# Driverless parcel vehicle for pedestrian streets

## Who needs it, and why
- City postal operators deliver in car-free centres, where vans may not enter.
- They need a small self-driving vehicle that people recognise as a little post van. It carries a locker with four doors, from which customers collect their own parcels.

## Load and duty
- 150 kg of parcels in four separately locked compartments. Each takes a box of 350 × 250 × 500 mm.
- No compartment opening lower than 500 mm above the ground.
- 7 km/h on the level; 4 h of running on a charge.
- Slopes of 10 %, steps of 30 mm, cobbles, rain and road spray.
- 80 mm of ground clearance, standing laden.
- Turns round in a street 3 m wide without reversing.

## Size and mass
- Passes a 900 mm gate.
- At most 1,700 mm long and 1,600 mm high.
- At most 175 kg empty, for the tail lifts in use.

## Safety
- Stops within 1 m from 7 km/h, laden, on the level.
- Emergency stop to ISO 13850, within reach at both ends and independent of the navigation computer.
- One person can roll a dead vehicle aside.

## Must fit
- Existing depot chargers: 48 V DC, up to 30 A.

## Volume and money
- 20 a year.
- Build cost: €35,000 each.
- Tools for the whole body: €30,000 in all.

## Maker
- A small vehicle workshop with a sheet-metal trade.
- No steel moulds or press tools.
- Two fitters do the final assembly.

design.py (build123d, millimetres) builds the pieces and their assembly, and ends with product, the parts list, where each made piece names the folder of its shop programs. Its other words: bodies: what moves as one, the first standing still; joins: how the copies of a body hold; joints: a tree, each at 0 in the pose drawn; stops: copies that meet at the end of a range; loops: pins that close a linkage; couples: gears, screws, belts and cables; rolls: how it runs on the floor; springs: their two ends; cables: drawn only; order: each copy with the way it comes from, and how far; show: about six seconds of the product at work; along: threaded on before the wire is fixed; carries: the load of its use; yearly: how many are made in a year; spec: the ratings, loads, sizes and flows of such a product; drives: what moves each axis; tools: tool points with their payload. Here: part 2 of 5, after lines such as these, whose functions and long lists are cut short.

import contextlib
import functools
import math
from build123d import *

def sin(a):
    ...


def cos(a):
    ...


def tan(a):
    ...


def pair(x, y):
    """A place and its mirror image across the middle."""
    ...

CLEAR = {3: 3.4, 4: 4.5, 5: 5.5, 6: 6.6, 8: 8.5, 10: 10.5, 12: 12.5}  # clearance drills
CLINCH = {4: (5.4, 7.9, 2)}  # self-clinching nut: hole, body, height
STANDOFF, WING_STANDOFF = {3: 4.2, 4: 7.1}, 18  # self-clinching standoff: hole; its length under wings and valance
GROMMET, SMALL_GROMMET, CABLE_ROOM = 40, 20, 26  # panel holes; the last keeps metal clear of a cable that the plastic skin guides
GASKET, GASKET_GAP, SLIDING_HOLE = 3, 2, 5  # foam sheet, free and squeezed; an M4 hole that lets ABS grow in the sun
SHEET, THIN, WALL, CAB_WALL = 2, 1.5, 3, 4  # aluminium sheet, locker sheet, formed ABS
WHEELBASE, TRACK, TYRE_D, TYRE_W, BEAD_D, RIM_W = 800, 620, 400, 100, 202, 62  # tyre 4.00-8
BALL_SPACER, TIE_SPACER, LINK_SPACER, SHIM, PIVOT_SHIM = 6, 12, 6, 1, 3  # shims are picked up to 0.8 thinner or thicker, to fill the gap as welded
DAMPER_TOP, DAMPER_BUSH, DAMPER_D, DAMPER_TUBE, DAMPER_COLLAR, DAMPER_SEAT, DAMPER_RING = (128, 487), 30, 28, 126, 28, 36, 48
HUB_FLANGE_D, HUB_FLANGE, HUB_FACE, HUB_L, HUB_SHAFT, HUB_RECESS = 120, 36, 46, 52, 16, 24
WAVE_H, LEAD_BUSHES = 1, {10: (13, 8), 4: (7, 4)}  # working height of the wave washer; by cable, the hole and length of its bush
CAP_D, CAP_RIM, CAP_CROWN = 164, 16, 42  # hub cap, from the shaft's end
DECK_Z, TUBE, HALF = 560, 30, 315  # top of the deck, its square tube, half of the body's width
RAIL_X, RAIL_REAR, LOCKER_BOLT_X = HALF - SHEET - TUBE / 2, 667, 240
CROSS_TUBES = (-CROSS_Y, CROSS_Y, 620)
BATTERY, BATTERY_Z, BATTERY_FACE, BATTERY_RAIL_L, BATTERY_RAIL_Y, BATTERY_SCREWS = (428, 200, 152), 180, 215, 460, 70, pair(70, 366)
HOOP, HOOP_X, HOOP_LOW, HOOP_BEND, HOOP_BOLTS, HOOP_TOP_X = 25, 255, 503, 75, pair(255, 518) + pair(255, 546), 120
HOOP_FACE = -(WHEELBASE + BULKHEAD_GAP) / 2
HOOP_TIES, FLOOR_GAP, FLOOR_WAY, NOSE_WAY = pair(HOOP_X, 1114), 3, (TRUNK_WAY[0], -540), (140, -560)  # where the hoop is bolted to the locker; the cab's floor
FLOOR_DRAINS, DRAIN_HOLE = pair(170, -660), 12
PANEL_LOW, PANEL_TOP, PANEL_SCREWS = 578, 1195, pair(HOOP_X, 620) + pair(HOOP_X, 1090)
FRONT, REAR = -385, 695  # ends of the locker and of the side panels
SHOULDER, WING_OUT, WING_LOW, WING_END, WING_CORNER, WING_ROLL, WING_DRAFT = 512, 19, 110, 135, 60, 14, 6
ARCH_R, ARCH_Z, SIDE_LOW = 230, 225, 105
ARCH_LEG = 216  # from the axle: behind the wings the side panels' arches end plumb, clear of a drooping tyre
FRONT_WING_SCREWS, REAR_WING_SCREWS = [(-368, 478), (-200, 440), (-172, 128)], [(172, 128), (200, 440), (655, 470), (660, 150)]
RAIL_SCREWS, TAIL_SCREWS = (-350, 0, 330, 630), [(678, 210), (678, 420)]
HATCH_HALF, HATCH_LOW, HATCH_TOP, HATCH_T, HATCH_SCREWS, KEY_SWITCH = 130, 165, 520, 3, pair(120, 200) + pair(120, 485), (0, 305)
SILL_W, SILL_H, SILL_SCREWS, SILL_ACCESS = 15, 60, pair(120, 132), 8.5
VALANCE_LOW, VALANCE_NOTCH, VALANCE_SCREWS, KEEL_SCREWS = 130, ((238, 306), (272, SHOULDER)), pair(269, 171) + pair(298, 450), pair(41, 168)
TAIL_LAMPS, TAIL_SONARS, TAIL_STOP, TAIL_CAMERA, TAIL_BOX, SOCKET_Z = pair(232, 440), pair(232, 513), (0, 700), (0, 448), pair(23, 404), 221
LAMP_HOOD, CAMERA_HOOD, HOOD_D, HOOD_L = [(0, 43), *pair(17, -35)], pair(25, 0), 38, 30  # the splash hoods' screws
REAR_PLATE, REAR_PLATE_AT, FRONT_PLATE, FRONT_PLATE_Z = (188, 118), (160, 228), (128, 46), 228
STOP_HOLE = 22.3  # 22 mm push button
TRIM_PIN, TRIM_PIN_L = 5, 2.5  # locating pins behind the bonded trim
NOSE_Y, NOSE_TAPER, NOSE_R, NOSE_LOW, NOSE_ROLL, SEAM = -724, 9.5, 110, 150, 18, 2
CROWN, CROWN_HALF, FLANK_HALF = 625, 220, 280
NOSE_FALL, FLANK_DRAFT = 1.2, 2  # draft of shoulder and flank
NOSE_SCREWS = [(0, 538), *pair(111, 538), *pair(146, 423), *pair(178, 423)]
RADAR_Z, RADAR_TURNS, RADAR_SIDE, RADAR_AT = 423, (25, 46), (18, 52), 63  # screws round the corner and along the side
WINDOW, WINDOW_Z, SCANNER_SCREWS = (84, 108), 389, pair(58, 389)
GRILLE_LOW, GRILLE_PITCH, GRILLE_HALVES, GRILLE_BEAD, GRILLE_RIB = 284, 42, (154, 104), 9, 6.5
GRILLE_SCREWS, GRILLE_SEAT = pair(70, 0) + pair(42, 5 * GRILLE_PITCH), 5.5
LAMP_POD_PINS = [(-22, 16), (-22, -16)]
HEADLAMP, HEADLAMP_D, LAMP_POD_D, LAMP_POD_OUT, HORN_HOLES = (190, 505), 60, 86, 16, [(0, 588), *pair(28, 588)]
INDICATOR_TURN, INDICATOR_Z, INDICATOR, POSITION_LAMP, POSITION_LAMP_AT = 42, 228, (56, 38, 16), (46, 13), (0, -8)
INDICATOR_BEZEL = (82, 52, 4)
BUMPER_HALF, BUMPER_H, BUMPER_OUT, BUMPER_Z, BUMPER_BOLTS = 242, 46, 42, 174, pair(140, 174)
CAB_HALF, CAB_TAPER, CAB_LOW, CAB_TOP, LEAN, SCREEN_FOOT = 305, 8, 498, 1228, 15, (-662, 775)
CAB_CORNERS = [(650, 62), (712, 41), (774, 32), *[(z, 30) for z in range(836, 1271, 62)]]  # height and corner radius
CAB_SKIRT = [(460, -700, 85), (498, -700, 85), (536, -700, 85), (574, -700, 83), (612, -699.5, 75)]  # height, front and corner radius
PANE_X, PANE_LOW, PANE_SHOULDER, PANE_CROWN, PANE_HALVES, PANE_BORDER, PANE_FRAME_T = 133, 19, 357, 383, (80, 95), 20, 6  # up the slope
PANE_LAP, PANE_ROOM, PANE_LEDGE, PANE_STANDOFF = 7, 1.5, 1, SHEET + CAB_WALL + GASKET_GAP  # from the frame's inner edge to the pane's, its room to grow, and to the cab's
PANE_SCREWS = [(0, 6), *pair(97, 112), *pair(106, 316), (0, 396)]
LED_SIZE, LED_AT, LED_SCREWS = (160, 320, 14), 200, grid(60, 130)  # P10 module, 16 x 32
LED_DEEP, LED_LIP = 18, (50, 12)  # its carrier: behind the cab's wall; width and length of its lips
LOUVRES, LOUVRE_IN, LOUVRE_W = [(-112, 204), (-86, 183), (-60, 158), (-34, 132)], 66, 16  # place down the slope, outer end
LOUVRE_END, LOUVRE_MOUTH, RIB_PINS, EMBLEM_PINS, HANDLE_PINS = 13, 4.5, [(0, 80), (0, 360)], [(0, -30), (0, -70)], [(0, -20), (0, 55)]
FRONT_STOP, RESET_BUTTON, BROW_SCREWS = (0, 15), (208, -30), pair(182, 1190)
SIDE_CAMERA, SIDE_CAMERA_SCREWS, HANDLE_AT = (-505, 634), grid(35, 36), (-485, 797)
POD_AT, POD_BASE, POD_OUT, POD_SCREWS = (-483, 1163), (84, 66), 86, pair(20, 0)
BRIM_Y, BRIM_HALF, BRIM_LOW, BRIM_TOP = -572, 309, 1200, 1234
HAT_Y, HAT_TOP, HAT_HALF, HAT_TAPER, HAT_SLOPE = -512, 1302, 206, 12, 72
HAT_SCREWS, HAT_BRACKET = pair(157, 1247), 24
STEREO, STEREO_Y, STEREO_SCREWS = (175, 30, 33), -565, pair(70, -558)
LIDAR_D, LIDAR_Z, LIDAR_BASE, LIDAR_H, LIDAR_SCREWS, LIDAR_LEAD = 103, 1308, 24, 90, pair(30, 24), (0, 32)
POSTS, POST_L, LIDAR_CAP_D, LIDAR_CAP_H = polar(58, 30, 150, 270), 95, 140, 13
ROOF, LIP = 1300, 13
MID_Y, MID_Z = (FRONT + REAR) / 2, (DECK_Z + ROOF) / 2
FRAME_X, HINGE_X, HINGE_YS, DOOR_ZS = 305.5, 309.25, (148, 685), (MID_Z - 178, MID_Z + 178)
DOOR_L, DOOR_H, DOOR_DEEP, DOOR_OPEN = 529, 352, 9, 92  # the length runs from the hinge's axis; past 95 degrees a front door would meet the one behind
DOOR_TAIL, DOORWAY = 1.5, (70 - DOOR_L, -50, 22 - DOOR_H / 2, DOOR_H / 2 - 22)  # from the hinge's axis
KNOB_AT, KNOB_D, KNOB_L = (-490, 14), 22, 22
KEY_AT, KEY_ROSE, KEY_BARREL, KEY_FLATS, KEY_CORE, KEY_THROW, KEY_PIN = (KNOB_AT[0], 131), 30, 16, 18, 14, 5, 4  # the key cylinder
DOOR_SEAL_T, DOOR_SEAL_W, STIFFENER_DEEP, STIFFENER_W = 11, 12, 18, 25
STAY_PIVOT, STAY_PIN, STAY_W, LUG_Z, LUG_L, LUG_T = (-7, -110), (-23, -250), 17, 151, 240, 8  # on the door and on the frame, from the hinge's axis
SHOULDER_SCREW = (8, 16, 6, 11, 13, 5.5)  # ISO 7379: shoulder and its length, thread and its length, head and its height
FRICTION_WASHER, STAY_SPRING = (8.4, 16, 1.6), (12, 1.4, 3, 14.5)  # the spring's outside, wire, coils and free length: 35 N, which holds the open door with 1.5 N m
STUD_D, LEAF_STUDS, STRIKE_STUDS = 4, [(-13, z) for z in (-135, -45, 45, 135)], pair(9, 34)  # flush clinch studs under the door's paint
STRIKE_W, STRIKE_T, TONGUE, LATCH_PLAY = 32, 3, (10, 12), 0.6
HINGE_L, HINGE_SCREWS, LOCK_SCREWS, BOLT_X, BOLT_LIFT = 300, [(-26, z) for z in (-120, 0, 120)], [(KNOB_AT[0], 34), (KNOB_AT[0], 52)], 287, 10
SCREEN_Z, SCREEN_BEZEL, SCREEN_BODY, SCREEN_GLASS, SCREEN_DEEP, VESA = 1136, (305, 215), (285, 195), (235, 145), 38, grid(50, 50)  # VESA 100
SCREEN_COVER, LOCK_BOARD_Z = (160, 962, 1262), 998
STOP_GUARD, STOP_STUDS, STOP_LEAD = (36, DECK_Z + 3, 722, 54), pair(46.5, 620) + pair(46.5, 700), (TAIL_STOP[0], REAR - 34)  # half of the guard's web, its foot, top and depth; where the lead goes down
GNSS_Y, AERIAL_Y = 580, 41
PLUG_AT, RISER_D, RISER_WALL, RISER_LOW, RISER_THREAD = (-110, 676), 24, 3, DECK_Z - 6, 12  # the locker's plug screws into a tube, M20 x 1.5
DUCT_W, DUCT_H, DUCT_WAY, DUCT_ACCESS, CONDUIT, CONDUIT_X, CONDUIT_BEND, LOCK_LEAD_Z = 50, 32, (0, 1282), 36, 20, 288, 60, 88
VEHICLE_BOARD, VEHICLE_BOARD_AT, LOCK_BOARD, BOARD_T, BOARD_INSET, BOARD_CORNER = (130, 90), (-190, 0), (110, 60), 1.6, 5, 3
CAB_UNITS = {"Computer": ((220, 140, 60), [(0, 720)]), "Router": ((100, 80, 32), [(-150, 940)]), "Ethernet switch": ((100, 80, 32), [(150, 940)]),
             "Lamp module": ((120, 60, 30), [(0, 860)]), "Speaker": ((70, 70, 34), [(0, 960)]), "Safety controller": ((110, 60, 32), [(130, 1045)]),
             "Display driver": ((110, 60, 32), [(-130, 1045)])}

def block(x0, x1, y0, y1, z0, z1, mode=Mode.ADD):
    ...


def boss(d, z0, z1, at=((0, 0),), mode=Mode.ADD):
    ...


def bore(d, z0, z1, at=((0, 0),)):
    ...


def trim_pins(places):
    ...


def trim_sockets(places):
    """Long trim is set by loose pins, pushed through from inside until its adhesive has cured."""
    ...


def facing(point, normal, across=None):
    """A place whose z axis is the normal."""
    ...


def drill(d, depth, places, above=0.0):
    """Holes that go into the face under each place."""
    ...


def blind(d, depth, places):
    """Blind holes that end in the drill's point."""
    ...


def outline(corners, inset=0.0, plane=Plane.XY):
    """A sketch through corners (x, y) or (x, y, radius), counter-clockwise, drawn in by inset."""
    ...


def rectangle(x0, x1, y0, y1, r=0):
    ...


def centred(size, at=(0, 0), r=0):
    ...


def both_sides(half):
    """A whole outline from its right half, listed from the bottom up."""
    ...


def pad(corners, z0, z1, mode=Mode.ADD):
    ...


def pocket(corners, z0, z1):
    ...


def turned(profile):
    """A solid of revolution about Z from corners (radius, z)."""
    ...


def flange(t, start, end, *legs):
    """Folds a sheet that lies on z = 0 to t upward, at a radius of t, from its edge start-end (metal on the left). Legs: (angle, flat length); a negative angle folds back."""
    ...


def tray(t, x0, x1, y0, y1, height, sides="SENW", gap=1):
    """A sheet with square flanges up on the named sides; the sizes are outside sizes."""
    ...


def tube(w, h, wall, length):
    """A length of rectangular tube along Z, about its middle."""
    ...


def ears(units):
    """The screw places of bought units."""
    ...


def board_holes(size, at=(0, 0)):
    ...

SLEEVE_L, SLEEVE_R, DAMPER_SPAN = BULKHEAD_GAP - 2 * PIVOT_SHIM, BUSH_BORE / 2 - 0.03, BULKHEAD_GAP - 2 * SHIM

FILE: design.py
def make_hub_cap():
    """A dome on a hollow stem, which the hub centres and a screw draws onto the shaft's end."""
    stem, rim = HUB_RECESS / 2 - 0.3, CAP_D / 2
    with BuildPart() as cap:
        with BuildSketch(Plane.XZ):
            with BuildLine():
                Polyline((6, CAP_CROWN), (6, 6), (CLEAR[5] / 2, 6), (CLEAR[5] / 2, 0), (stem - 1, 0), (stem, 1), (stem, CAP_CROWN - 2.6))
                Spline((stem, CAP_CROWN - 2.6), (0.7 * rim, CAP_CROWN - 8.5), (rim - 2.5, CAP_RIM), tangents=((1, 0), (0.15, -1)))
                Line((rim - 2.5, CAP_RIM), (rim, CAP_RIM))
                Spline((rim, CAP_RIM), (0.71 * rim, CAP_CROWN - 6), (6, CAP_CROWN), tangents=((-0.15, 1), (-1, 0)))
            make_face()
        revolve(axis=Axis.Z)
    return cap.part


# ---------------------------------------------------------------- lower body
AXLES = [(-WHEELBASE / 2, ARCH_Z), (WHEELBASE / 2, ARCH_Z)]
SCRAP, RIM_GAP = 40, 0.3  # how far a forming tool runs past a trimmed edge; room at such an edge
FRONT_WING = [(FRONT - SCRAP, WING_LOW - SCRAP, 20), (-WING_END, WING_LOW - SCRAP, 20), (-WING_END, SHOULDER, WING_CORNER), (FRONT - SCRAP, SHOULDER, 20)]
REAR_WING = [(WING_END, WING_LOW - SCRAP, 20), (REAR + SCRAP, WING_LOW - SCRAP, 20), (REAR + SCRAP, SHOULDER, 20), (WING_END, SHOULDER, WING_CORNER)]
VALANCE = both_sides([(HALF + WING_OUT, VALANCE_LOW - SCRAP, 20), (HALF + WING_OUT, SHOULDER, 22), (*VALANCE_NOTCH[1], 22), (*VALANCE_NOTCH[0], 25)])
SOCKET_HOLE, SPIGOT_HOLE, SPIGOT_TOP = 50.5, 9, WING_OUT + 0.1
HATCHWAY = rectangle(-BATTERY[1] / 2 - 6, BATTERY[1] / 2 + 6, BATTERY_Z - 5, HATCH_TOP - 20, 4)
HATCH_OUTLINE, HATCH_OUT = rectangle(-HATCH_HALF, HATCH_HALF, HATCH_LOW, HATCH_TOP, 10), GASKET_GAP + HATCH_T
HOOD_SCREWS = [(x + u, z + v) for places, offsets in ((TAIL_LAMPS, LAMP_HOOD), ([TAIL_CAMERA], CAMERA_HOOD)) for x, z in places for u, v in offsets]


def make_side_panel():
    with BuildPart() as panel:
        pad(rectangle(FRONT, REAR, SIDE_LOW, DECK_Z - 1), 0, SHEET)
        bore(2 * ARCH_R + 4, 0, SHEET, AXLES)
        for y, z in AXLES:
            pocket(rectangle(y - ARCH_LEG, y + ARCH_LEG, SIDE_LOW, z), 0, SHEET)
        pocket(HATCHWAY, 0, SHEET)
        bore(CLEAR[5], 0, SHEET, [(y, DECK_Z - TUBE / 2) for y in RAIL_SCREWS])
        bore(CLEAR[4], 0, SHEET, HATCH_SCREWS + SILL_SCREWS + TAIL_SCREWS)
        bore(STANDOFF[4], 0, SHEET, FRONT_WING_SCREWS + REAR_WING_SCREWS)
    return panel.part


def make_tail_panel():
    with BuildPart() as panel:
        tray(SHEET, SHEET - HALF, HALF - SHEET, VALANCE_LOW + 40, DECK_Z - 1, 26, "EW")
        block(-90, 90, VALANCE_LOW + 5, VALANCE_LOW + 40, 0, SHEET)
        block(-290, 290, VALANCE_LOW + 25, VALANCE_LOW + 40, 0, SHEET)
        bore(STOP_HOLE, 0, SHEET, [TAIL_CAMERA, *TAIL_LAMPS])
        bore(16.3, 0, SHEET, TAIL_SONARS)
        bore(SOCKET_HOLE + 4, 0, SHEET, [(0, SOCKET_Z)])
        bore(CLEAR[6], 0, SHEET, KEEL_SCREWS)
        bore(CLEAR[4], 0, SHEET, TAIL_BOX + HOOD_SCREWS)
        bore(STANDOFF[4], 0, SHEET, VALANCE_SCREWS)
        drill(CLINCH[4][0], SHEET, [facing((side * (HALF - SHEET), z, REAR - y), (side, 0, 0)) for y, z in TAIL_SCREWS for side in (1, -1)])
    return panel.part


def splash_hood(places):
    """Keeps the rear wheels' spray off the back of a fitting in the tail."""
    with BuildPart() as hood:
        with BuildSketch():
            for x, y in places:
                SlotCenterPoint((x / 2, y / 2), (x, y), 11)
        extrude(amount=17)
        add(turned([(0, 0), (HOOD_D / 2, 0), (HOOD_D / 2, HOOD_L, 4), (0, HOOD_L)]))
        bore(HOOD_D - 5, 0, HOOD_L - 2.5)
        bore(5, 0, HOOD_L)
        bore(3.3, 0, 15, places)
    return hood.part


def make_lamp_hood():
    return splash_hood(LAMP_HOOD)


def make_camera_hood():
    return splash_hood(CAMERA_HOOD)


def make_hatch():
    """The left one carries the key switch, the right one the battery's isolator."""
    with BuildPart() as hatch:
        pad(HATCH_OUTLINE, 0, HATCH_T)
        bore(CLEAR[4], 0, HATCH_T, HATCH_SCREWS)
        bore(STOP_HOLE, 0, HATCH_T, [KEY_SWITCH])
    return hatch.part


def make_hatch_gasket():
    """Self-adhesive; four spacers, which its holes grip, set its squeeze."""
    with BuildPart() as gasket:
        extrude(outline(HATCH_OUTLINE, 1), GASKET)
        pocket(HATCHWAY, 0, GASKET)
        bore(7.7, 0, GASKET, HATCH_SCREWS)
    return gasket.part


SILL_HOLES = [facing((0, SILL_W / 2, y), (0, 1, 0)) for y, _ in SILL_SCREWS]


def make_sill():
    with BuildPart() as sill:
        add(tube(SILL_H, SILL_W, SHEET, 2 * HATCH_HALF))
        drill(CLEAR[4], SILL_W, SILL_HOLES)
        drill(SILL_ACCESS, SHEET, SILL_HOLES)  # the screws bear on its inner wall
    return sill.part


def blister(corners, inset, below):
    """The shallow form of a wing or the valance, less inset all round, running on below its rim."""
    with BuildPart() as form:
        loft([outline(corners, inset / cos(WING_DRAFT) + z * tan(WING_DRAFT), Plane.XY.offset(z)) for z in (-below, WING_OUT - inset)], ruled=True)
        fillet(form.edges().group_by(Axis.Z)[-1], WING_ROLL - inset)
    return form.part


def formed_cover(corners, x0, x1, low):
    with BuildPart() as cover:
        add(blister(corners, 0, 1))
        add(blister(corners, WALL, 2), mode=Mode.SUBTRACT)
        block(x0, x1, low, SHOULDER + 1, RIM_GAP, WING_OUT + 1, Mode.INTERSECT)
    return cover.part


@functools.cache
def make_front_wing():
    with BuildPart() as wing:
        add(formed_cover(FRONT_WING, FRONT, 0, WING_LOW))
        bore(2 * ARCH_R, 0, WING_OUT, AXLES[:1])
        bore(SLIDING_HOLE, WING_OUT - WALL, WING_OUT, FRONT_WING_SCREWS)
    return wing.part


@functools.cache
def make_rear_wing():
    with BuildPart() as wing:
        add(formed_cover(REAR_WING, 0, REAR - RIM_GAP, WING_LOW))
        bore(2 * ARCH_R, 0, WING_OUT, AXLES[1:])
        bore(SLIDING_HOLE, WING_OUT - WALL, WING_OUT, REAR_WING_SCREWS)
    return wing.part


def make_right_front_wing():
    with BuildPart() as wing:
        add(mirror(make_front_wing(), Plane.YZ, mode=Mode.PRIVATE))
    return wing.part


def make_right_rear_wing():
    with BuildPart() as wing:
        add(mirror(make_rear_wing(), Plane.YZ, mode=Mode.PRIVATE))
    return wing.part


def make_valance():
    with BuildPart() as valance:
        add(formed_cover(VALANCE, -2 * HALF, 2 * HALF, VALANCE_LOW))
        bore(SOCKET_HOLE, 0, WING_OUT, [(0, SOCKET_Z)])
        bore(SPIGOT_HOLE, WING_OUT - WALL, WING_OUT, KEEL_SCREWS)
        bore(SLIDING_HOLE, WING_OUT - WALL, WING_OUT, VALANCE_SCREWS)
    return valance.part


def number_plate(size):
    with BuildPart() as plate:
        pad(centred(size, r=4), 0, SHEET)
    return plate.part


def make_front_number_plate():
    return number_plate(FRONT_PLATE)


def make_rear_number_plate():
    return number_plate(REAR_PLATE)


# ---------------------------------------------------------------- nose
def half_width(half, taper, y):
    return half + (y - FRONT) * tan(taper)


def plan(half, taper, front, r, back):
    """The tapered outline of nose or cab, seen from above."""
    return both_sides([(half_width(half, taper, front), front, r), (half_width(half, taper, back), back)])


NOSE_BEND = (half_width(HALF + WING_OUT, NOSE_TAPER, NOSE_Y) - NOSE_R * tan(45 - NOSE_TAPER / 2), NOSE_Y + NOSE_R)  # centre of the left corner


def on_nose(side, turn, z, along=0):
    """A place on the nose's skin: so many degrees round its corner, then along its side."""
    normal = Vector(side * sin(turn), -cos(turn), 0)
    return facing(Vector(side * NOSE_BEND[0], NOSE_BEND[1], z) + normal * NOSE_R + Vector(side * cos(turn), sin(turn), 0) * along, normal, Vector(0, 0, 1).cross(normal))


def on_front(x, z):
    return facing((x, NOSE_Y, z), (0, -1, 0), (1, 0, 0))


def radar_screws(side):
    return [on_nose(side, turn, RADAR_Z) for turn in RADAR_TURNS] + [on_nose(side, 90 - NOSE_TAPER, RADAR_Z, along) for along in RADAR_SIDE]


NOSE_HOLES = [(CLEAR[5], [on_front(*at) for at in NOSE_SCREWS]), (CLEAR[6], [on_front(*at) for at in BUMPER_BOLTS]), (6, [on_front(*at) for at in HORN_HOLES]),
              (10, [on_front(*at) for at in [*pair(*HEADLAMP), (0, BUMPER_Z)]]), (CLEAR[5], radar_screws(1) + radar_screws(-1)),
              (CLEAR[12], [on_nose(side, INDICATOR_TURN, INDICATOR_Z) for side in (1, -1)]), (CLEAR[3], [on_front(x, GRILLE_LOW + z) for x, z in GRILLE_SCREWS]),
              (CLEAR[TRIM_PIN], [on_front(*at) for x, z in LAMP_POD_PINS for at in pair(HEADLAMP[0] + x, HEADLAMP[1] + z)])]


def cab_seat(back):
    """The opening in the nose, round the cab. It leaves most room in front, where the formed cab stays thickest."""
    return plan(CAB_HALF + 1, CAB_TAPER, CAB_SKIRT[0][1] - 3, CAB_SKIRT[0][2] - 2, back)


@functools.cache
def nose_form(inset, back):
    """The nose's outer form, less inset all round, with a drafted floor that is trimmed away."""
    low, run = NOSE_LOW - SCRAP, back + 5 - FRONT
    front_view = [(-100, low - 30), (420, low - 30), (420, SHOULDER), (FLANK_HALF + 10, SHOULDER, 45), (CROWN_HALF + 10, CROWN, 55), (-100, CROWN)]
    with BuildPart() as form:
        extrude(outline(plan(HALF + WING_OUT, NOSE_TAPER, NOSE_Y, NOSE_R, back + inset), inset, Plane.XY.offset(low - 20)), CROWN, dir=(0, 0, 1))
        rear = Plane((run * tan(FLANK_DRAFT), back + 5, run * tan(NOSE_FALL)), (1, 0, 0), (0, -1, 0))
        extrude(outline(front_view, inset, rear), 420, dir=(-tan(FLANK_DRAFT), -1, -tan(NOSE_FALL)), mode=Mode.INTERSECT)
        split(bisect_by=Plane.YZ)
        edge = [e for e in form.edges() if e.bounding_box().min.Z > SHOULDER - 20 and e.center().Y < back - 1 and e.center().X > 1 and min(abs(e.tangent_at(k).Y) for k in (0, 1)) < 0.995]
        fillet(edge, NOSE_ROLL - inset)
        mirror(about=Plane.YZ)
        split(bisect_by=Plane((0, NOSE_Y, low + 25 + inset), z_dir=(0, tan(4), 1)))
    return form.part


def make_nose():
    with BuildPart() as nose:
        add(nose_form(0, FRONT - SEAM))
        block(-2 * HALF, 2 * HALF, NOSE_Y - 1, FRONT, 0, NOSE_LOW, Mode.SUBTRACT)
        add(nose_form(WALL, FRONT + 15), mode=Mode.SUBTRACT)
        pocket(cab_seat(0), SHOULDER - 30, CROWN + 5)
        drill(2 * ARCH_R, 4 * HALF, [facing((2 * HALF, *AXLES[0]), (1, 0, 0))])
        extrude(outline(centred(WINDOW, (0, WINDOW_Z), 4), plane=Plane.XZ.offset(-NOSE_Y)), -WALL, mode=Mode.SUBTRACT)
        for d, places in NOSE_HOLES:
            drill(d, 2 * WALL, places, above=1)
    return nose.part


def make_grille():
    """A bead round four ribs, screwed to the nose; the two middle ribs stop at the scanner's window."""
    top, (wide, narrow), sunk = 5 * GRILLE_PITCH, GRILLE_HALVES, 2
    with BuildPart() as grille:
        rim = outline(both_sides([(wide, 0, 24), (narrow, top, 30)]), plane=Plane.XY.offset(-sunk)).wire()
        with BuildSketch(Plane(rim @ 0, z_dir=rim % 0)):
            Circle(GRILLE_BEAD)
        sweep(path=rim)
        for k in range(1, 5):
            with Locations(Location((0, k * GRILLE_PITCH, -sunk + 0.5), (0, 90, 0))):
                Cylinder(GRILLE_RIB, 2 * (wide + (narrow - wide) * k / 5))
        split(bisect_by=Plane.XY)
        pocket(centred(WINDOW, (0, WINDOW_Z - GRILLE_LOW)), 0, GRILLE_BEAD)
        bore(CLEAR[3], 0, GRILLE_BEAD, GRILLE_SCREWS)
        bore(6.5, GRILLE_SEAT, GRILLE_BEAD, GRILLE_SCREWS)
    return grille.part


def make_lamp_pod():
    """The headlamp's bezel; its back follows the nose's corner."""
    r, lamp = LAMP_POD_D / 2, HEADLAMP_D / 2 + 0.2
    with BuildPart() as pod:
        add(turned([(5, -20), (r + 2, -20), (r - 1, LAMP_POD_OUT, 8), (lamp, LAMP_POD_OUT), (lamp, 2), (5, 2)]))
        block(-LAMP_POD_D, NOSE_BEND[0] - HEADLAMP[0], -LAMP_POD_D, LAMP_POD_D, -30, 0, Mode.SUBTRACT)
        with Locations(Location((NOSE_BEND[0] - HEADLAMP[0], 0, -NOSE_R), (90, 0, 0))):
            Cylinder(NOSE_R, 2 * LAMP_POD_D, mode=Mode.SUBTRACT)
        trim_pins(LAMP_POD_PINS)
    return pod.part


def make_indicator_bezel():
    """The raised land round an indicator, which locates it; its back follows the nose's corner."""
    with BuildPart() as bezel:
        pad(centred(INDICATOR_BEZEL[:2], r=10), -12, INDICATOR_BEZEL[2])
        fillet(bezel.edges().group_by(Axis.Z)[-1], 2.5)
        pocket(centred([size + 0.6 for size in INDICATOR[:2]], r=8.3), -12, INDICATOR_BEZEL[2])
        with Locations(Location((0, 0, -NOSE_R), (90, 0, 0))):
            Cylinder(NOSE_R, 2 * INDICATOR_BEZEL[1], mode=Mode.SUBTRACT)
    return bezel.part


RADAR_ORIGIN, STRAP_T = Pos(*NOSE_BEND, RADAR_Z), 10


def make_radar_strap():
    """Lies inside a corner of the nose, under four of its screws, and carries a radar."""
    r, end = NOSE_R - WALL, 90 - NOSE_TAPER
    with BuildPart() as strap:
        with BuildSketch(Plane.XZ.rotated((0, 0, RADAR_TURNS[0] - 96))):
            with Locations((r - STRAP_T / 2, 0)):
                Rectangle(STRAP_T, 22)
        revolve(axis=Axis.Z, revolution_arc=end - RADAR_TURNS[0] + 6)
        with Locations(Rot(0, 0, end)):
            block(0, RADAR_SIDE[1] + 10, -r, STRAP_T - r, -11, 11)
        with Locations(Rot(0, 0, RADAR_AT)):
            block(-18, 18, 4 - r, STRAP_T + 2 - r, -11, 11)
        drill(3.7, WALL + STRAP_T + 1, [RADAR_ORIGIN.inverse() * at for at in radar_screws(1)])
    return strap.part


BUMPER_STRIP, CARRIER = (464, 14, 5), (470, 32, 8)  # the contact strip and the carrier lie in its back


def bumper_form():
    with BuildPart() as form:
        pad(centred((2 * BUMPER_HALF, BUMPER_H)), 0, BUMPER_OUT)
        fillet(form.edges().filter_by(Axis.Y).group_by(Axis.Z)[-1], BUMPER_OUT - 8)
        fillet([e for e in form.edges() if e.center().Z > 1 and abs(e.center().Y) > 1], 16)
    return form.part


def make_bumper():
    with BuildPart() as bumper:
        add(bumper_form())
        pocket(centred((CARRIER[0] + 0.4, CARRIER[1] + 0.4), r=4), 0, CARRIER[2])
        pocket(centred((BUMPER_STRIP[0] + 2, BUMPER_STRIP[1] + 2), r=3), 0, CARRIER[2] + BUMPER_STRIP[2])
    return bumper.part


def make_bumper_carrier():
    with BuildPart() as carrier:
        pad(centred(CARRIER[:2], r=4), 0, CARRIER[2])
        bore(6, 0, CARRIER[2], [(x, 0) for x, _ in BUMPER_BOLTS])
        bore(8, 0, CARRIER[2])
    return carrier.part


# ---------------------------------------------------------------- cab and roof
WINDSCREEN = facing((0, *SCREEN_FOOT), (0, -cos(LEAN), sin(LEAN)), (1, 0, 0))  # x across, y up the slope
PANES = [WINDSCREEN * Pos(x, 0, 0) for x in (PANE_X, -PANE_X)]
VENT_W, VENT_DROP = 7, 2
VENTS = [(side * (LOUVRE_IN + end) / 2, v - VENT_DROP, end - LOUVRE_IN - 2 * LOUVRE_END) for v, end in LOUVRES for side in (1, -1)]  # middle and length
LOUVRE_PINS = [at for v, end in LOUVRES for x in (LOUVRE_IN + LOUVRE_END / 2, end - LOUVRE_END / 2) for at in pair(x, v)]


def screen_y(z):
    return SCREEN_FOOT[0] + (z - SCREEN_FOOT[1]) * tan(LEAN)


def on_cab(side, y, z):
    """A place on the cab's side; its x axis is level."""
    normal = Vector(side * cos(CAB_TAPER), -sin(CAB_TAPER), 0)
    return facing((side * half_width(CAB_HALF, CAB_TAPER, y), y, z), normal, Vector(0, 0, 1).cross(normal))


def around(place, offsets):
    return [place * Pos(x, y, 0) for x, y in offsets]


HANDLES = [on_cab(side, *HANDLE_AT) * Rot(0, 0, -90 * side) for side in (1, -1)]
CAB_SIDE_HOLES = [(d, [hole for side in (1, -1) for hole in around(on_cab(side, *at), offsets)]) for d, at, offsets in
                  [(CLEAR[4], SIDE_CAMERA, SIDE_CAMERA_SCREWS), (STOP_HOLE, SIDE_CAMERA, [(0, 0)]), (CLEAR[4], POD_AT, POD_SCREWS), (10, POD_AT, [(0, 0)])]]
BROW_HOLES = [facing((x, screen_y(z), z), (0, -cos(LEAN), sin(LEAN))) for x, z in BROW_SCREWS]
CAB_HOLES = CAB_SIDE_HOLES + [(SLIDING_HOLE, BROW_HOLES), (7.5, around(PANES[0], PANE_SCREWS) + around(PANES[1], PANE_SCREWS)), (STOP_HOLE, around(WINDSCREEN, [FRONT_STOP])),
                              (CLEAR[TRIM_PIN], around(WINDSCREEN, LOUVRE_PINS + RIB_PINS + EMBLEM_PINS) + around(HANDLES[0], HANDLE_PINS) + around(HANDLES[1], HANDLE_PINS)),
                              (16.3, around(WINDSCREEN, [RESET_BUTTON])), (8, [facing((0, screen_y(BRIM_LOW + 16), BRIM_LOW + 16), (0, -cos(LEAN), sin(LEAN)))])]

def pane_shape(grow, plane=Plane.XY):
    """The arched window, grown all round."""
    low, (foot, head) = PANE_LOW - grow, (half + grow for half in PANE_HALVES)
    with BuildSketch(plane) as shape:
        with BuildLine():
            Polyline((-head, PANE_SHOULDER + grow / 2), (-foot, low), (foot, low), (head, PANE_SHOULDER + grow / 2))
            ThreePointArc((head, PANE_SHOULDER + grow / 2), (0, PANE_CROWN + grow), (-head, PANE_SHOULDER + grow / 2))
        make_face()
        fillet(shape.vertices(), 5 + grow / 2)
    return shape.sketch


def cab_windows():
    """The openings for the panes and the vents under the louvres, on the windscreen."""
    with BuildSketch(Plane(WINDSCREEN)) as windows:
        with Locations(*pair(PANE_X, 0)):
            add(pane_shape(PANE_LEDGE))
        for x, v, length in VENTS:
            with Locations((x, v)):
                SlotOverall(length, VENT_W)
    return windows.sketch


@functools.cache
def cab_form(inset, back):
    """The cab's outer form, less inset all round; it runs on above and below the trimmed edges."""
    def section(z, front, r, lean):
        return outline(plan(CAB_HALF, CAB_TAPER, front + inset / cos(lean) - inset, r, back + inset), inset, Plane.XY.offset(z))

    with BuildPart() as form:
        upper = [section(z, screen_y(z), r, LEAN) for z, r in CAB_CORNERS]
        loft(upper)
        loft([*[section(*row, 0) for row in CAB_SKIRT], upper[0]])
    return form.part


def make_cab():
    with BuildPart() as cab:
        add(cab_form(0, FRONT - SEAM))
        add(cab_form(CAB_WALL, FRONT + 15), mode=Mode.SUBTRACT)
        block(-2 * HALF, 2 * HALF, NOSE_Y, FRONT, CAB_LOW, CAB_TOP, Mode.INTERSECT)
        extrude(cab_windows(), 2 * CAB_WALL + 2, dir=(0, 1, 0), both=True, mode=Mode.SUBTRACT)
        for d, places in CAB_HOLES:
            drill(d, CAB_WALL + 2, places, above=1)
    return cab.part


def make_pane():
    with BuildPart() as pane:
        extrude(pane_shape(PANE_LAP), -WALL)
    return pane.part


def make_pane_frame():
    """The pane lies flush in its rebate, and both press on the gasket. With its six screws out, the window is the cab's service hatch."""
    with BuildPart() as frame:
        extrude(pane_shape(PANE_BORDER), PANE_FRAME_T)
        extrude(pane_shape(0), PANE_FRAME_T, mode=Mode.SUBTRACT)
        extrude(pane_shape(PANE_LAP + PANE_ROOM), WALL, mode=Mode.SUBTRACT)
        bore(CLEAR[4], 0, PANE_FRAME_T, PANE_SCREWS)
    return frame.part


def make_pane_gasket():
    """Closed-cell and self-adhesive. It lies on the cab's ledge, under the pane's edge; six standoffs, which its holes grip, hold its squeeze to a third."""
    with BuildPart() as gasket:
        extrude(pane_shape(PANE_BORDER - 1), GASKET)
        extrude(pane_shape(PANE_LEDGE), GASKET, mode=Mode.SUBTRACT)
        bore(STANDOFF[4] - 0.3, 0, GASKET, PANE_SCREWS)
    return gasket.part


LED_END = LED_SIZE[1] / 2 + SHEET  # from the display's middle to its carrier's first bend
LED_WAY = LED_END + 3 * SHEET
LIP_SCREWS = [(0, LED_AT + side * (LED_WAY + LED_LIP[1] / 2)) for side in (1, -1)]


def make_window_ring():
    """Bonded inside the cab's wall, it backs the gasket and carries the threads for frame and display"""
    with BuildSketch() as way:
        add(pane_shape(PANE_LEDGE))
        with Locations((0, LED_AT)):
            Rectangle(2 * PANE_X, 2 * LED_WAY, mode=Mode.INTERSECT)
    with BuildPart() as ring:
        extrude(pane_shape(PANE_BORDER + 2), SHEET)
        extrude(way.sketch, SHEET, mode=Mode.SUBTRACT)
        bore(STANDOFF[4], 0, SHEET, PANE_SCREWS)
        bore(CLINCH[4][0], 0, SHEET, LIP_SCREWS)
    return ring.part


def make_led_carrier():
    """Its two lips lie on the window ring, so that it lifts out through the window with its display."""
    t, half = SHEET, LED_LIP[0] / 2
    with BuildPart() as carrier:
        pad(centred((LED_SIZE[0] - 20, 2 * LED_END), (0, LED_AT), 15), 0, t)
        for side in (1, -1):
            flange(t, (side * half, LED_AT + side * LED_END), (-side * half, LED_AT + side * LED_END), (90, LED_DEEP - 3 * t), (-90, LED_LIP[1]))
        bore(CLEAR[4], LED_DEEP, LED_DEEP + t, LIP_SCREWS)
        bore(CLEAR[3], 0, t, [(x, LED_AT + y) for x, y in LED_SCREWS])
        pocket(centred((100, 260), (0, LED_AT), 15), 0, t)
    return carrier.part


def ridge(stations):
    """A low rounded ridge along Y on the XY plane, through stations (y, half width, height)."""
    with BuildPart() as part:
        for y, half, height in stations:
            with BuildSketch(Plane.XZ.offset(-y)):
                with BuildLine():
                    ThreePointArc((-half, 0), (0, height), (half, 0))
                    Line((half, 0), (-half, 0))
                make_face()
        loft(ruled=True)
    return part.part


def make_centre_rib():
    with BuildPart() as rib:
        add(ridge([(40, 22, 2), (60, 28, 10), (375, 15, 11), (395, 8, 2)]))
        trim_sockets(RIB_PINS)
    return rib.part


def make_emblem():
    """The winged ornament between the louvres."""
    with BuildPart() as emblem:
        add(ridge([(-112, 3, 2), (-50, 10, 7), (-28, 9, 7), (-16, 3, 2)]))
        for side in (1, -1):
            with Locations(Location((0, -44, 0), (0, 0, -side * 76))):
                add(ridge([(0, 8, 5), (25, 9, 5), (56, 3, 2)]))
        trim_pins(EMBLEM_PINS)
    return emblem.part


def make_louvre(number):
    """The half-round hood that covers a vent, and is open only downward; it fits either side."""
    r, length = LOUVRE_W / 2, LOUVRES[number - 1][1] - LOUVRE_IN
    with BuildPart() as louvre:
        with Locations(Location((-length / 2, 0, 0), (0, 90, 0))):
            add(turned([(0, 0), (r, 0, r - 0.5), (r, length, r - 0.5), (0, length)]))
        split(bisect_by=Plane.XY)
        block(LOUVRE_END - length / 2, length / 2 - LOUVRE_END, -r, VENT_W / 2 - VENT_DROP, 0, LOUVRE_MOUTH, Mode.SUBTRACT)
        trim_pins(pair((length - LOUVRE_END) / 2, 0))
    return louvre.part


def make_mock_handle():
    with BuildPart() as handle:
        add(ridge([(-72, 3, 2), (55, 9, 8), (66, 8, 7), (72, 4, 2)]))
        trim_pins(HANDLE_PINS)
    return handle.part


POD_LENS = facing((0, 15, POD_OUT), (0, 0, 1))


def make_camera_pod():
    """The mock mirror: a wedge with a level top, and a camera in its end."""
    w, h = (size / 2 for size in POD_BASE)
    with BuildPart() as pod:
        loft([outline(rectangle(-w, w, -h, h, 8)), outline(rectangle(8 - w, w - 8, 10 - h, h, 8), plane=Plane.XY.offset(POD_OUT / 2)), outline(rectangle(-20, 20, -3, h, 8), plane=Plane.XY.offset(POD_OUT))], ruled=True)
        pocket(rectangle(-13, 13, -14, h - 4, 5), 0, POD_OUT - 28)
        drill(STOP_HOLE, 24, [POD_LENS])
        drill(12, 30, [POD_LENS])
        bore(3.3, 0, 14, POD_SCREWS)
    return pod.part


def make_cab_panel():
    """Screwed to the hoop; it carries the computer and, on four flanges and two arms, the cab."""
    t, turn, waist = SHEET, 90 + CAB_TAPER, HOOP_X + HOOP / 2
    half = half_width(CAB_HALF, CAB_TAPER, HOOP_FACE) - CAB_WALL / cos(CAB_TAPER) - 2 * t * tan(turn / 2)
    wings = [(PANEL_LOW, SIDE_CAMERA[1] + 52, 106), (POD_AT[1] - 30, PANEL_TOP, 66)]
    with BuildPart() as panel:
        pad(both_sides([(half, PANEL_LOW), (half, wings[0][1]), (waist, wings[0][1] + 20), (waist, wings[1][0] - 20), (half, wings[1][0]), (half, PANEL_TOP)]), 0, t)
        for low, top, length in wings:
            flange(t, (half, low), (half, top), (turn, length))
            flange(t, (-half, top), (-half, low), (turn, length))
        for x, z in BROW_SCREWS:
            root = z + 10
            block(x - 12, x + 12, PANEL_TOP, root, 0, t)
            flange(t, (x + 12, root), (x - 12, root), (90, HOOP_FACE - screen_y(root) - (CAB_WALL + 2 * t) / cos(LEAN) - 2 * t), (90 - LEAN, 21))
        pocket(rectangle(-220, 220, 1090, 1165, 25), 0, t)
        for x in (185, -185):
            pocket(centred((80, 250), (x, 745), 25), 0, t)
        bore(CLEAR[5], 0, t, PANEL_SCREWS)
        bore(CLINCH[4][0], 0, t, ears(CAB_UNITS))
        nuts, cameras, pod_screws, pod_leads = ([CAB_PANEL.inverse() * at for at in places] for _, places in CAB_SIDE_HOLES)
        for d, places in ((CLINCH[4][0], nuts + [CAB_PANEL.inverse() * at for at in BROW_HOLES]), (CLEAR[4], pod_screws), (CABLE_ROOM, pod_leads)):
            drill(d, CAB_WALL + t + 1, places)
        with BuildSketch(*[Plane(at) for at in cameras]):  # the side cameras come down into these slots with the cab
            with Locations((0, 30)):
                RectangleRounded(42, 100, 15)
        extrude(amount=-CAB_WALL - t - 1, mode=Mode.SUBTRACT)
    return panel.part


CAB_PANEL = facing((0, HOOP_FACE, 0), (0, -1, 0), (1, 0, 0))
HOOP_Y = HOOP_FACE + HOOP / 2
ROOF_SCREWS = pair(HOOP_TOP_X, HOOP_Y)
FLOOR_GROMMETS = pair(*FLOOR_WAY) + pair(*NOSE_WAY)


def cab_inside(inset, z0, z1, mode=Mode.ADD):
    """The room in the cab at its floor, less inset along the wall."""
    _, front, r = CAB_SKIRT[3]
    extrude(outline(plan(CAB_HALF, CAB_TAPER, front, r, FRONT - SEAM + CAB_WALL + inset), CAB_WALL + inset, Plane.XY.offset(z0)), z1 - z0, dir=(0, 0, 1), mode=mode)


def make_cab_floor():
    """Welded round the hoop's legs, it lies on the front bulkhead and shuts the cab off from the wheel wells."""
    with BuildPart() as floor:
        cab_inside(FLOOR_GAP, 0, SHEET)
        for at in pair(HOOP_X, HOOP_Y):
            pocket(centred((HOOP + 0.4, HOOP + 0.4), at), 0, SHEET)
        bore(GROMMET, 0, SHEET, FLOOR_GROMMETS)
        bore(DRAIN_HOLE, 0, SHEET, FLOOR_DRAINS)
    return floor.part


def make_floor_seal():
    """Pushed onto the floor's edge; its bead is drawn into the cab's wall, which squeezes it by a quarter."""
    with BuildPart() as seal:
        cab_inside(-1, -2, SHEET + 2)
        cab_inside(FLOOR_GAP + 5, -2, SHEET + 2, Mode.SUBTRACT)
        cab_inside(FLOOR_GAP, 0, SHEET, Mode.SUBTRACT)
    return seal.part


def make_cab_seal():
    """Stuck on the locker's front, where the rear edges of cab, brim and floor squeeze it by a third."""
    edge = rectangle(-CAB_HALF - 3, CAB_HALF + 3, DECK_Z, BRIM_TOP + 2, 3)
    with BuildPart() as seal:
        pad(edge, 0, GASKET)
        extrude(outline(edge, 10), GASKET, mode=Mode.SUBTRACT)
    return seal.part


def make_brim():
    """The cab's roof, drawn upside down; the stereo camera looks out between its two front flanges."""
    t, drop, back = SHEET, BRIM_TOP - BRIM_LOW - 2 * SHEET, FRONT - SEAM
    front, gap = BRIM_Y + 2 * t, STEREO[0] / 2 + 1
    fore, aft = (half_width(BRIM_HALF - 2 * t, CAB_TAPER, y) for y in (front, back))
    with BuildPart() as brim:
        pad(both_sides([(fore, front), (aft, back)]), 0, t)
        flange(t, (gap, front), (fore - 1, front), (90, drop))
        flange(t, (1 - fore, front), (-gap, front), (90, drop))
        flange(t, (fore + tan(CAB_TAPER), front + 1), (aft - tan(CAB_TAPER), back - 1), (90, drop))
        flange(t, (tan(CAB_TAPER) - aft, back - 1), (-fore - tan(CAB_TAPER), front + 1), (90, drop))
        bore(CLEAR[5], 0, t, ROOF_SCREWS)
        bore(CLEAR[3], 0, t, STEREO_SCREWS)
        bore(GROMMET, 0, t, [(LIDAR_LEAD[0], HAT_Y + LIDAR_LEAD[1])])
    return brim.part


def make_hat():
    """The raised box on the roof, drawn upside down, with sloping sides."""
    t, high, front, back = SHEET, HAT_TOP - BRIM_TOP, HAT_Y + 2 * SHEET, FRONT - SEAM - 12
    aft, side = HAT_HALF + (back - front) * tan(HAT_TAPER), (high - 2 * t + t * cos(HAT_SLOPE)) / sin(HAT_SLOPE)
    spread = 2 * t * sin(HAT_SLOPE) + side * cos(HAT_SLOPE)
    with BuildPart() as hat:
        pad(both_sides([(HAT_HALF, front), (aft, back), (aft, FRONT - SEAM)]), 0, t)
        flange(t, (1 - HAT_HALF, front), (HAT_HALF - 1, front), (90, high - 2 * t))
        extrude(outline(both_sides([(HAT_HALF + 1, 3 * t), (HAT_HALF + spread, high)]), plane=Plane.XZ.offset(-HAT_Y)), -t)  # the front widens to cover the sides
        flange(t, (HAT_HALF + 4 * tan(HAT_TAPER), front + 4), (aft, back), (HAT_SLOPE, side))
        flange(t, (-aft, back), (-HAT_HALF - 4 * tan(HAT_TAPER), front + 4), (HAT_SLOPE, side))
        bore(CLEAR[5], 0, t, ROOF_SCREWS + [(x, HAT_Y + y) for x, y in LIDAR_SCREWS])
        bore(12, 0, t, [(LIDAR_LEAD[0], HAT_Y + LIDAR_LEAD[1])])
        drill(CLEAR[4], t, [facing((x, HAT_Y, HAT_TOP - z), (0, -1, 0)) for x, z in HAT_SCREWS])
    return hat.part


def make_hat_bracket():
    """Welded on the brim; the hat's front is screwed to it."""
    with BuildPart() as bracket:
        tray(SHEET, -HAT_BRACKET / 2, HAT_BRACKET / 2, 0, HAT_BRACKET, HAT_BRACKET, "S")
        drill(CLINCH[4][0], SHEET, [facing((0, 0, HAT_SCREWS[0][1] - BRIM_TOP), (0, -1, 0))])
    return bracket.part


def make_pedestal():
    """Carries the lidar: a half drum on the brim that laps over the hat."""
    low, lap = BRIM_TOP - LIDAR_Z, HAT_TOP - LIDAR_Z
    with BuildPart() as pedestal:
        boss(LIDAR_D + 3, low, 0)
        boss(14, low, 0, POSTS[2:])
        block(-7, 7, POSTS[2][1], 0, low, 0)
        boss(14, lap, 0, POSTS[:2])
        bore(LIDAR_D - 3, low, lap)
        block(-LIDAR_D, LIDAR_D, -0.3, LIDAR_D, low, lap, Mode.SUBTRACT)
        bore(CLEAR[5], lap, 0, LIDAR_SCREWS)
        bore(12, lap, 0, [LIDAR_LEAD])
        bore(5, lap, 0, POSTS)
    return pedestal.part


def make_lidar_cap():
    r = LIDAR_CAP_D / 2
    with BuildPart() as cap:
        add(turned([(0, 0), (r, 0, 2), (r, 6, 3), (r - 20, LIDAR_CAP_H, 40), (0, LIDAR_CAP_H)]))
        bore(CLEAR[4], 0, LIDAR_CAP_H, POSTS)
        bore(8, 4, LIDAR_CAP_H, POSTS)
    return cap.part


# ---------------------------------------------------------------- locker
LOCKER_BOLTS = [(x, y) for y in CROSS_TUBES for x in (LOCKER_BOLT_X, -LOCKER_BOLT_X)]
DOORS = [(y, z) for z in DOOR_ZS for y in HINGE_YS]
LOCKER_INSIDE = rectangle(THIN - HALF, HALF - THIN, DECK_Z + THIN, ROOF - THIN, THIN)
SHELF_L = (REAR - FRONT - 2 * SHEET - THIN) / 2
KNOB = [(5, 0), (5, 8), (KNOB_D / 2, 14), (KNOB_D / 2, KNOB_L - 3), (KNOB_D / 2 - 3, KNOB_L)]
KNOB_THREAD = 10
COLUMNS = [MID_Y + side * (SHELF_L + THIN) / 2 for side in (-1, 1)]  # the middles of the front and the rear compartments
CONDUIT_Y, DUCT_Z, RISER_L = (CONDUIT - SHELF_L) / 2, ROOF - THIN - DUCT_H, SCREEN_COVER[1] - 3 - RISER_LOW
CONDUIT_LEAD = facing((CONDUIT_X, DOOR_ZS[1] + LOCK_LEAD_Z, -CONDUIT / 2), (0, 0, -1))
STAY_Z = LUG_Z - SHOULDER_SCREW[1] + FRICTION_WASHER[2]  # the stay lies between two friction washers, on the head of its pin
STAY_SPRING_L = LUG_Z - STAY_Z - SHEET - FRICTION_WASHER[2]
STIFFENER = (DOORWAY[0] + 4, DOORWAY[1] - 6, STAY_Z - 1)
STIFFENER_STUDS = [(x, side * (STIFFENER[2] - 15)) for x in (STIFFENER[0] + 15, STIFFENER[1] - 15) for side in (1, -1)]
LONG_STUDS = STIFFENER_STUDS + [(KNOB_AT[0] + y, z) for y, z in STRIKE_STUDS]


def make_locker_shell():
    """Floor, right wall and roof in one sheet, with a lip above and below the doors. It lies on its right wall."""
    t = THIN
    legs = (90, 2 * HALF - 4 * t), (90, LIP - 2 * t)
    with BuildPart() as shell:
        block(FRONT, REAR, DECK_Z + 2 * t, ROOF - 2 * t, 0, t)
        flange(t, (FRONT, DECK_Z + 2 * t), (REAR, DECK_Z + 2 * t), *legs)
        flange(t, (REAR, ROOF - 2 * t), (FRONT, ROOF - 2 * t), *legs)
        drill(9, t, [facing((y, DECK_Z, x + HALF), (0, -1, 0)) for x, y in LOCKER_BOLTS])
        drill(RISER_D + 0.4, t, [facing((PLUG_AT[1], DECK_Z, PLUG_AT[0] + HALF), (0, -1, 0))])
        drill(LEAD_BUSHES[4][0], t, [facing((STOP_LEAD[1], DECK_Z, STOP_LEAD[0] + HALF), (0, -1, 0))])
        drill(16.3, t, [facing((y, ROOF, HALF), (0, 1, 0)) for y in (GNSS_Y, AERIAL_Y)])
    return shell.part


def make_locker_front():
    with BuildPart() as wall:
        pad(LOCKER_INSIDE, 0, SHEET)
        bore(SMALL_GROMMET, 0, SHEET, [DUCT_WAY])
        bore(10, 0, SHEET, HOOP_TIES)
    return wall.part


def make_locker_back():
    with BuildPart() as wall:
        pad(LOCKER_INSIDE, 0, SHEET)
        pocket(centred((SCREEN_BODY[0] + 1, SCREEN_BODY[1] + 1), (0, SCREEN_Z), 15), 0, SHEET)
        bore(STOP_HOLE, 0, SHEET, [TAIL_STOP])
        bore(STUD_D, 0, SHEET, STOP_STUDS)
    return wall.part


def make_divider():
    with BuildPart() as divider:
        pad(rectangle(THIN - HALF, FRAME_X - SHEET, DECK_Z + THIN, ROOF - THIN, THIN), 0, THIN)
        bore(SMALL_GROMMET, 0, THIN, [DUCT_WAY])
    return divider.part


def make_locker_shelf():
    """Drawn upside down."""
    with BuildPart() as shelf:
        tray(THIN, SHEET - FRAME_X, HALF - THIN, -SHELF_L / 2, SHELF_L / 2, 18)
        bore(LEAD_BUSHES[4][0], 0, THIN, [(-CONDUIT_X, CONDUIT_Y)])
    return shelf.part


def make_rear_shelf():
    with BuildPart() as shelf:
        add(make_locker_shelf())
        bore(RISER_D + 0.4, 0, THIN, [(-PLUG_AT[0], PLUG_AT[1] - COLUMNS[1])])
    return shelf.part


def make_riser():
    """Leads the locker's cables from the plug under its floor up into the screen's cover."""
    with BuildPart() as riser:
        boss(RISER_D, -RISER_L / 2, RISER_L / 2)
        bore(RISER_D - 2 * RISER_WALL, -RISER_L / 2, RISER_L / 2)
        bore(20, -RISER_L / 2, RISER_THREAD + 3 - RISER_L / 2)
    return riser.part


def make_roof_duct():
    """Welded under the roof, over the latches' and the antennas' leads. An antenna's nut goes in through its large hole."""
    with BuildPart() as duct:
        tray(THIN, -DUCT_W / 2, DUCT_W / 2, -SHELF_L / 2, SHELF_L / 2, DUCT_H, "EW")
        bore(DUCT_ACCESS, 0, THIN, [(0, GNSS_Y - COLUMNS[1])])
        bore(18, 0, THIN, [(0, PLUG_AT[1] - COLUMNS[1])])
        with Locations((DUCT_W / 2, CONDUIT_Y, DUCT_WAY[1] - DUCT_Z)):  # flush with the conduit's inside, so that no edge chafes a lead
            Box(2 * THIN, CONDUIT - 2 * SHEET, CONDUIT - 2 * SHEET, mode=Mode.SUBTRACT)
    return duct.part


def make_latch_conduit():
    """Leads two latches' cables from the roof duct across a compartment's front wall, and down to its shelf."""
    with BuildPart() as conduit:
        with BuildLine() as path:
            FilletPolyline((CONDUIT_X, MID_Z), (CONDUIT_X, DUCT_WAY[1]), (DUCT_W / 2, DUCT_WAY[1]), radius=CONDUIT_BEND)
        with BuildSketch(Plane((CONDUIT_X, MID_Z, 0), (1, 0, 0), (0, 1, 0))):
            Rectangle(CONDUIT, CONDUIT)
            Rectangle(CONDUIT - 2 * SHEET, CONDUIT - 2 * SHEET, mode=Mode.SUBTRACT)
        sweep(path=path.wire())
        drill(LEAD_BUSHES[4][0], SHEET, [CONDUIT_LEAD])
    return conduit.part


def make_door_frame():
    with BuildPart() as frame:
        block(FRONT + SHEET, REAR - SHEET, DECK_Z + THIN, ROOF - THIN, 0, SHEET)
        for y, z in DOORS:
            pocket([(y + u, z + v, r) for u, v, r in rectangle(*DOORWAY, 12)], 0, SHEET)
            pocket(centred((STRIKE_W + 8, STRIKE_T + 6), (y + KNOB_AT[0], z - STRIKE_T / 2), 2), 0, SHEET)
        bore(CLINCH[4][0], 0, SHEET, [(y + u, z + v) for y, z in DOORS for u, v in HINGE_SCREWS])
        bore(CLEAR[4], 0, SHEET, [(y + u, z + v) for y, z in DOORS for u, v in LOCK_SCREWS])
        bore(26, 0, SHEET, [(y + KEY_AT[0], z + KEY_AT[1]) for y, z in DOORS])
    return frame.part


def make_door():
    """Drawn face down, with the hinge's axis at x = 0; the hinge stiffens the edge that has no flange."""
    with BuildPart() as door:
        tray(SHEET, -DOOR_L, -12, -DOOR_H / 2, DOOR_H / 2, DOOR_DEEP, "SNW")
        block(-12, DOOR_TAIL, 2 * SHEET - DOOR_H / 2, DOOR_H / 2 - 2 * SHEET, 0, SHEET)
        bore(CLEAR[4], 0, SHEET, [(KNOB_AT[0], -KNOB_AT[1])])
        with BuildSketch():  # a double D, in which the key cylinder can't be turned
            with Locations((KEY_AT[0], -KEY_AT[1])):
                Circle(STOP_HOLE / 2)
                Rectangle(KEY_FLATS + 0.2, KEY_ROSE, mode=Mode.INTERSECT)
        extrude(amount=SHEET, mode=Mode.SUBTRACT)
        bore(STUD_D, 0, SHEET, [(x, -z) for x, z in LEAF_STUDS + LONG_STUDS])
    return door.part


def make_door_seal():
    """A hollow sponge profile at its free height. Squeezed by a third, it presses with 48 N in all, 27 N of them on the latch. Its hollow is left out"""
    edge = rectangle(5 - DOOR_L, -36, 5 - DOOR_H / 2, DOOR_H / 2 - 5, 20)
    with BuildPart() as seal:
        extrude(outline(edge), DOOR_SEAL_T)
        extrude(outline(edge, DOOR_SEAL_W), DOOR_SEAL_T, mode=Mode.SUBTRACT)
    return seal.part


def make_door_stiffener():
    """Bonded inside the door, on four studs: it keeps the seal evenly squeezed, and its upper flange carries the stay."""
    x0, x1, half = STIFFENER
    with BuildPart() as stiffener:
        tray(SHEET, x0, x1, -half, half, STIFFENER_DEEP)
        pocket(rectangle(x0 + STIFFENER_W, x1 - STIFFENER_W, STIFFENER_W - half, half - STIFFENER_W, 15), 0, SHEET)
        bore(CLEAR[4], 0, SHEET, STIFFENER_STUDS)
        drill(5.2, SHEET, [facing((STAY_PIVOT[1], -half, HALF - SHEET - HINGE_X - STAY_PIVOT[0]), (0, -1, 0))])
    return stiffener.part


def stay_reach(angle):
    """From the stay's pivot to its pin, and the direction, with the door open by that angle."""
    way = Vector(STAY_PIN) - Vector(STAY_PIVOT).rotate(Axis.Z, angle)
    return way.length, math.degrees(math.atan2(way.Y, way.X))


def make_door_stay():
    """The far end of its slot stops the open door."""
    near, far = stay_reach(0)[0] - 5, stay_reach(DOOR_OPEN)[0] - 0.2
    with BuildPart() as stay:
        with BuildSketch():
            with Locations((far / 2 + 1, 0)):
                SlotCenterToCenter(far + 2, STAY_W)
            with Locations(((near + far) / 2, 0)):
                SlotCenterToCenter(far - near, SHOULDER_SCREW[0] + 0.4, mode=Mode.SUBTRACT)
        extrude(amount=SHEET)
        bore(5.2, 0, SHEET)
    return stay.part


def make_stay_spring():
    """Presses the friction washers on the stay. The room that it takes when fitted"""
    outside, wire, *_ = STAY_SPRING
    with BuildPart() as spring:
        boss(outside, 0, STAY_SPRING_L)
        bore(outside - 2 * wire, 0, STAY_SPRING_L)
    return spring.part


def make_stay_lug():
    """Welded behind the door frame, over the doorway; its length spreads the stay's pull."""
    edge = FRAME_X - SHEET - HINGE_X - STAY_PIN[0]
    with BuildPart() as lug:
        pad([(-9, -14, 10), (edge - 8, -LUG_L / 2, 3), (edge, -LUG_L / 2), (edge, LUG_L / 2), (edge - 8, LUG_L / 2, 3), (-9, 14, 10)], 0, LUG_T)
        bore(6, 0, LUG_T)
    return lug.part


def make_strike():
    """Its foot stands on two studs inside the door; the latch's tongue drops through its tab."""
    t, half, catch = STRIKE_T, STRIKE_W / 2, HALF - SHEET - BOLT_X + TONGUE[0] / 2 + LATCH_PLAY
    with BuildPart() as strike:
        block(-half, half, t, STRIKE_STUDS[0][1] + 8, 0, t)
        flange(t, (-half, t), (half, t), (90, catch + 6 - 2 * t))
        bore(CLEAR[4], 0, t, [(0, KNOB_AT[1]), *STRIKE_STUDS])
        block(-TONGUE[1] / 2 - 3, TONGUE[1] / 2 + 3, -t, 0, catch - TONGUE[0] - 3, catch, Mode.SUBTRACT)
    return strike.part


def make_knob():
    with BuildPart() as knob:
        add(turned([(0, 0), *KNOB, (0, KNOB_L)]))
        blind(4, KNOB_THREAD, [Rot(180, 0, 0)])
    return knob.part


COVER_H = SCREEN_DEEP - GASKET_GAP - SHEET + THIN
COVER_Y = REAR - SHEET - COVER_H
COVER_WAYS = [facing((x, z, PLUG_AT[1] - COVER_Y), (0, way, 0)) for x, z, way in ((-PLUG_AT[0], SCREEN_COVER[1], -1), (0, SCREEN_COVER[2], 1))]


def make_screen_cover():
    """Draws the screen onto its gasket, and carries the lock board."""
    half, low, top = SCREEN_COVER
    with BuildPart() as cover:
        tray(THIN, -half, half, low, top, COVER_H)
        bore(CLEAR[4], 0, THIN, [(x, SCREEN_Z + y) for x, y in VESA])
        bore(STANDOFF[3], 0, THIN, board_holes(LOCK_BOARD, (0, LOCK_BOARD_Z)))
        drill(SMALL_GROMMET, THIN, COVER_WAYS)
    return cover.part


def make_stop_guard():
    """Keeps parcels off the rear stop button's contacts and lead. It stands behind the doorway's edge, so that the opening keeps its width."""
    t, (half, low, top, deep) = THIN, STOP_GUARD
    with BuildPart() as guard:
        block(-half, half, low, top, 0, t)
        flange(t, (half, low), (half, top - 1), (90, deep - 4 * t), (-90, 12))
        flange(t, (-half, top - 1), (-half, low), (90, deep - 4 * t), (-90, 12))
        flange(t, (half - 1, top), (1 - half, top), (90, deep - 2 * t - 1))
        bore(CLEAR[4], deep - t, deep, STOP_STUDS)
    return guard.part


def make_screen_gasket():
    """Self-adhesive; the bezel squeezes it by a third."""
    with BuildPart() as gasket:
        extrude(outline(centred(SCREEN_BEZEL, r=28), 1), GASKET)
        pocket(centred([size + 1 for size in SCREEN_BODY], r=15), 0, GASKET)
    return gasket.part


def bare_board(size):
    with BuildPart() as board:
        pad(centred(size, r=BOARD_CORNER), 0, BOARD_T)
        bore(3.2, 0, BOARD_T, board_holes(size))
    return board.part


def make_vehicle_board():
    return bare_board(VEHICLE_BOARD)


def make_lock_board():
    return bare_board(LOCK_BOARD)


# ---------------------------------------------------------------- bought fasteners
HEADS = {"ISO4762": {3: (5.5, 3, 2.5), 4: (7, 4, 3), 5: (8.5, 5, 4), 6: (10, 6, 5), 8: (13, 8, 6), 10: (16, 10, 8), 12: (18, 12, 10)},  # across, high, key
         "ISO7380": {3: (5.7, 1.65, 2), 4: (7.6, 2.2, 2.5), 5: (9.5, 2.75, 3), 6: (10.5, 3.3, 4), 8: (14, 4.4, 5)},
         "ISO4017": {10: (16, 6.4, 0)}, "TAPPING": {4.2: (8, 3.5, 2.5), 4.8: (9.1, 4, 3)}}
LOCK_NUTS = {3: (5.5, 2.4, 4), 5: (8, 4.7, 6.2), 8: (13, 6.8, 9.2), 10: (16, 8.4, 11.4), 12: (18, 10.8, 14.4)}  # ISO 10511: across flats, hexagon, height
JAM_NUTS = {4: (7, 2), 10: (16, 5), 16: (24, 8), 22: (27, 4), 32: (38, 5), 50: (56, 6)}  # across flats, height
SPACERS = {"Damper spacer": (12.4, 20, (DAMPER_SPAN - DAMPER_BUSH) / 2), "Hatch spacer": (4.3, 8, GASKET_GAP), "Hoop spacer": (8.4, 22, FRONT - HOOP_FACE - HOOP)}  # bore, outside, length
SHIMS, PIVOT_WASHER, DAMPER_WASHER = {"Pivot shim": (10.2, 24, PIVOT_SHIM), "Damper shim": (12.2, 24, SHIM)}, (10.5, 20, 2), (13, 24, 2.5)
CONES = {"Ball spacer": (12.2, 20, 15.4, BALL_SPACER), "Tie rod spacer": (10.2, 18, 13, TIE_SPACER), "Link spacer": (10.2, 18, 13, LINK_SPACER)}  # bore, foot, top, length


def hexagon(across, z0, z1, mode=Mode.ADD):
    with BuildSketch(Plane.XY.offset(z0)) as section:
        RegularPolygon(across / 2, 6, major_radius=False)
    extrude(section.sketch, z1 - z0, mode=mode)
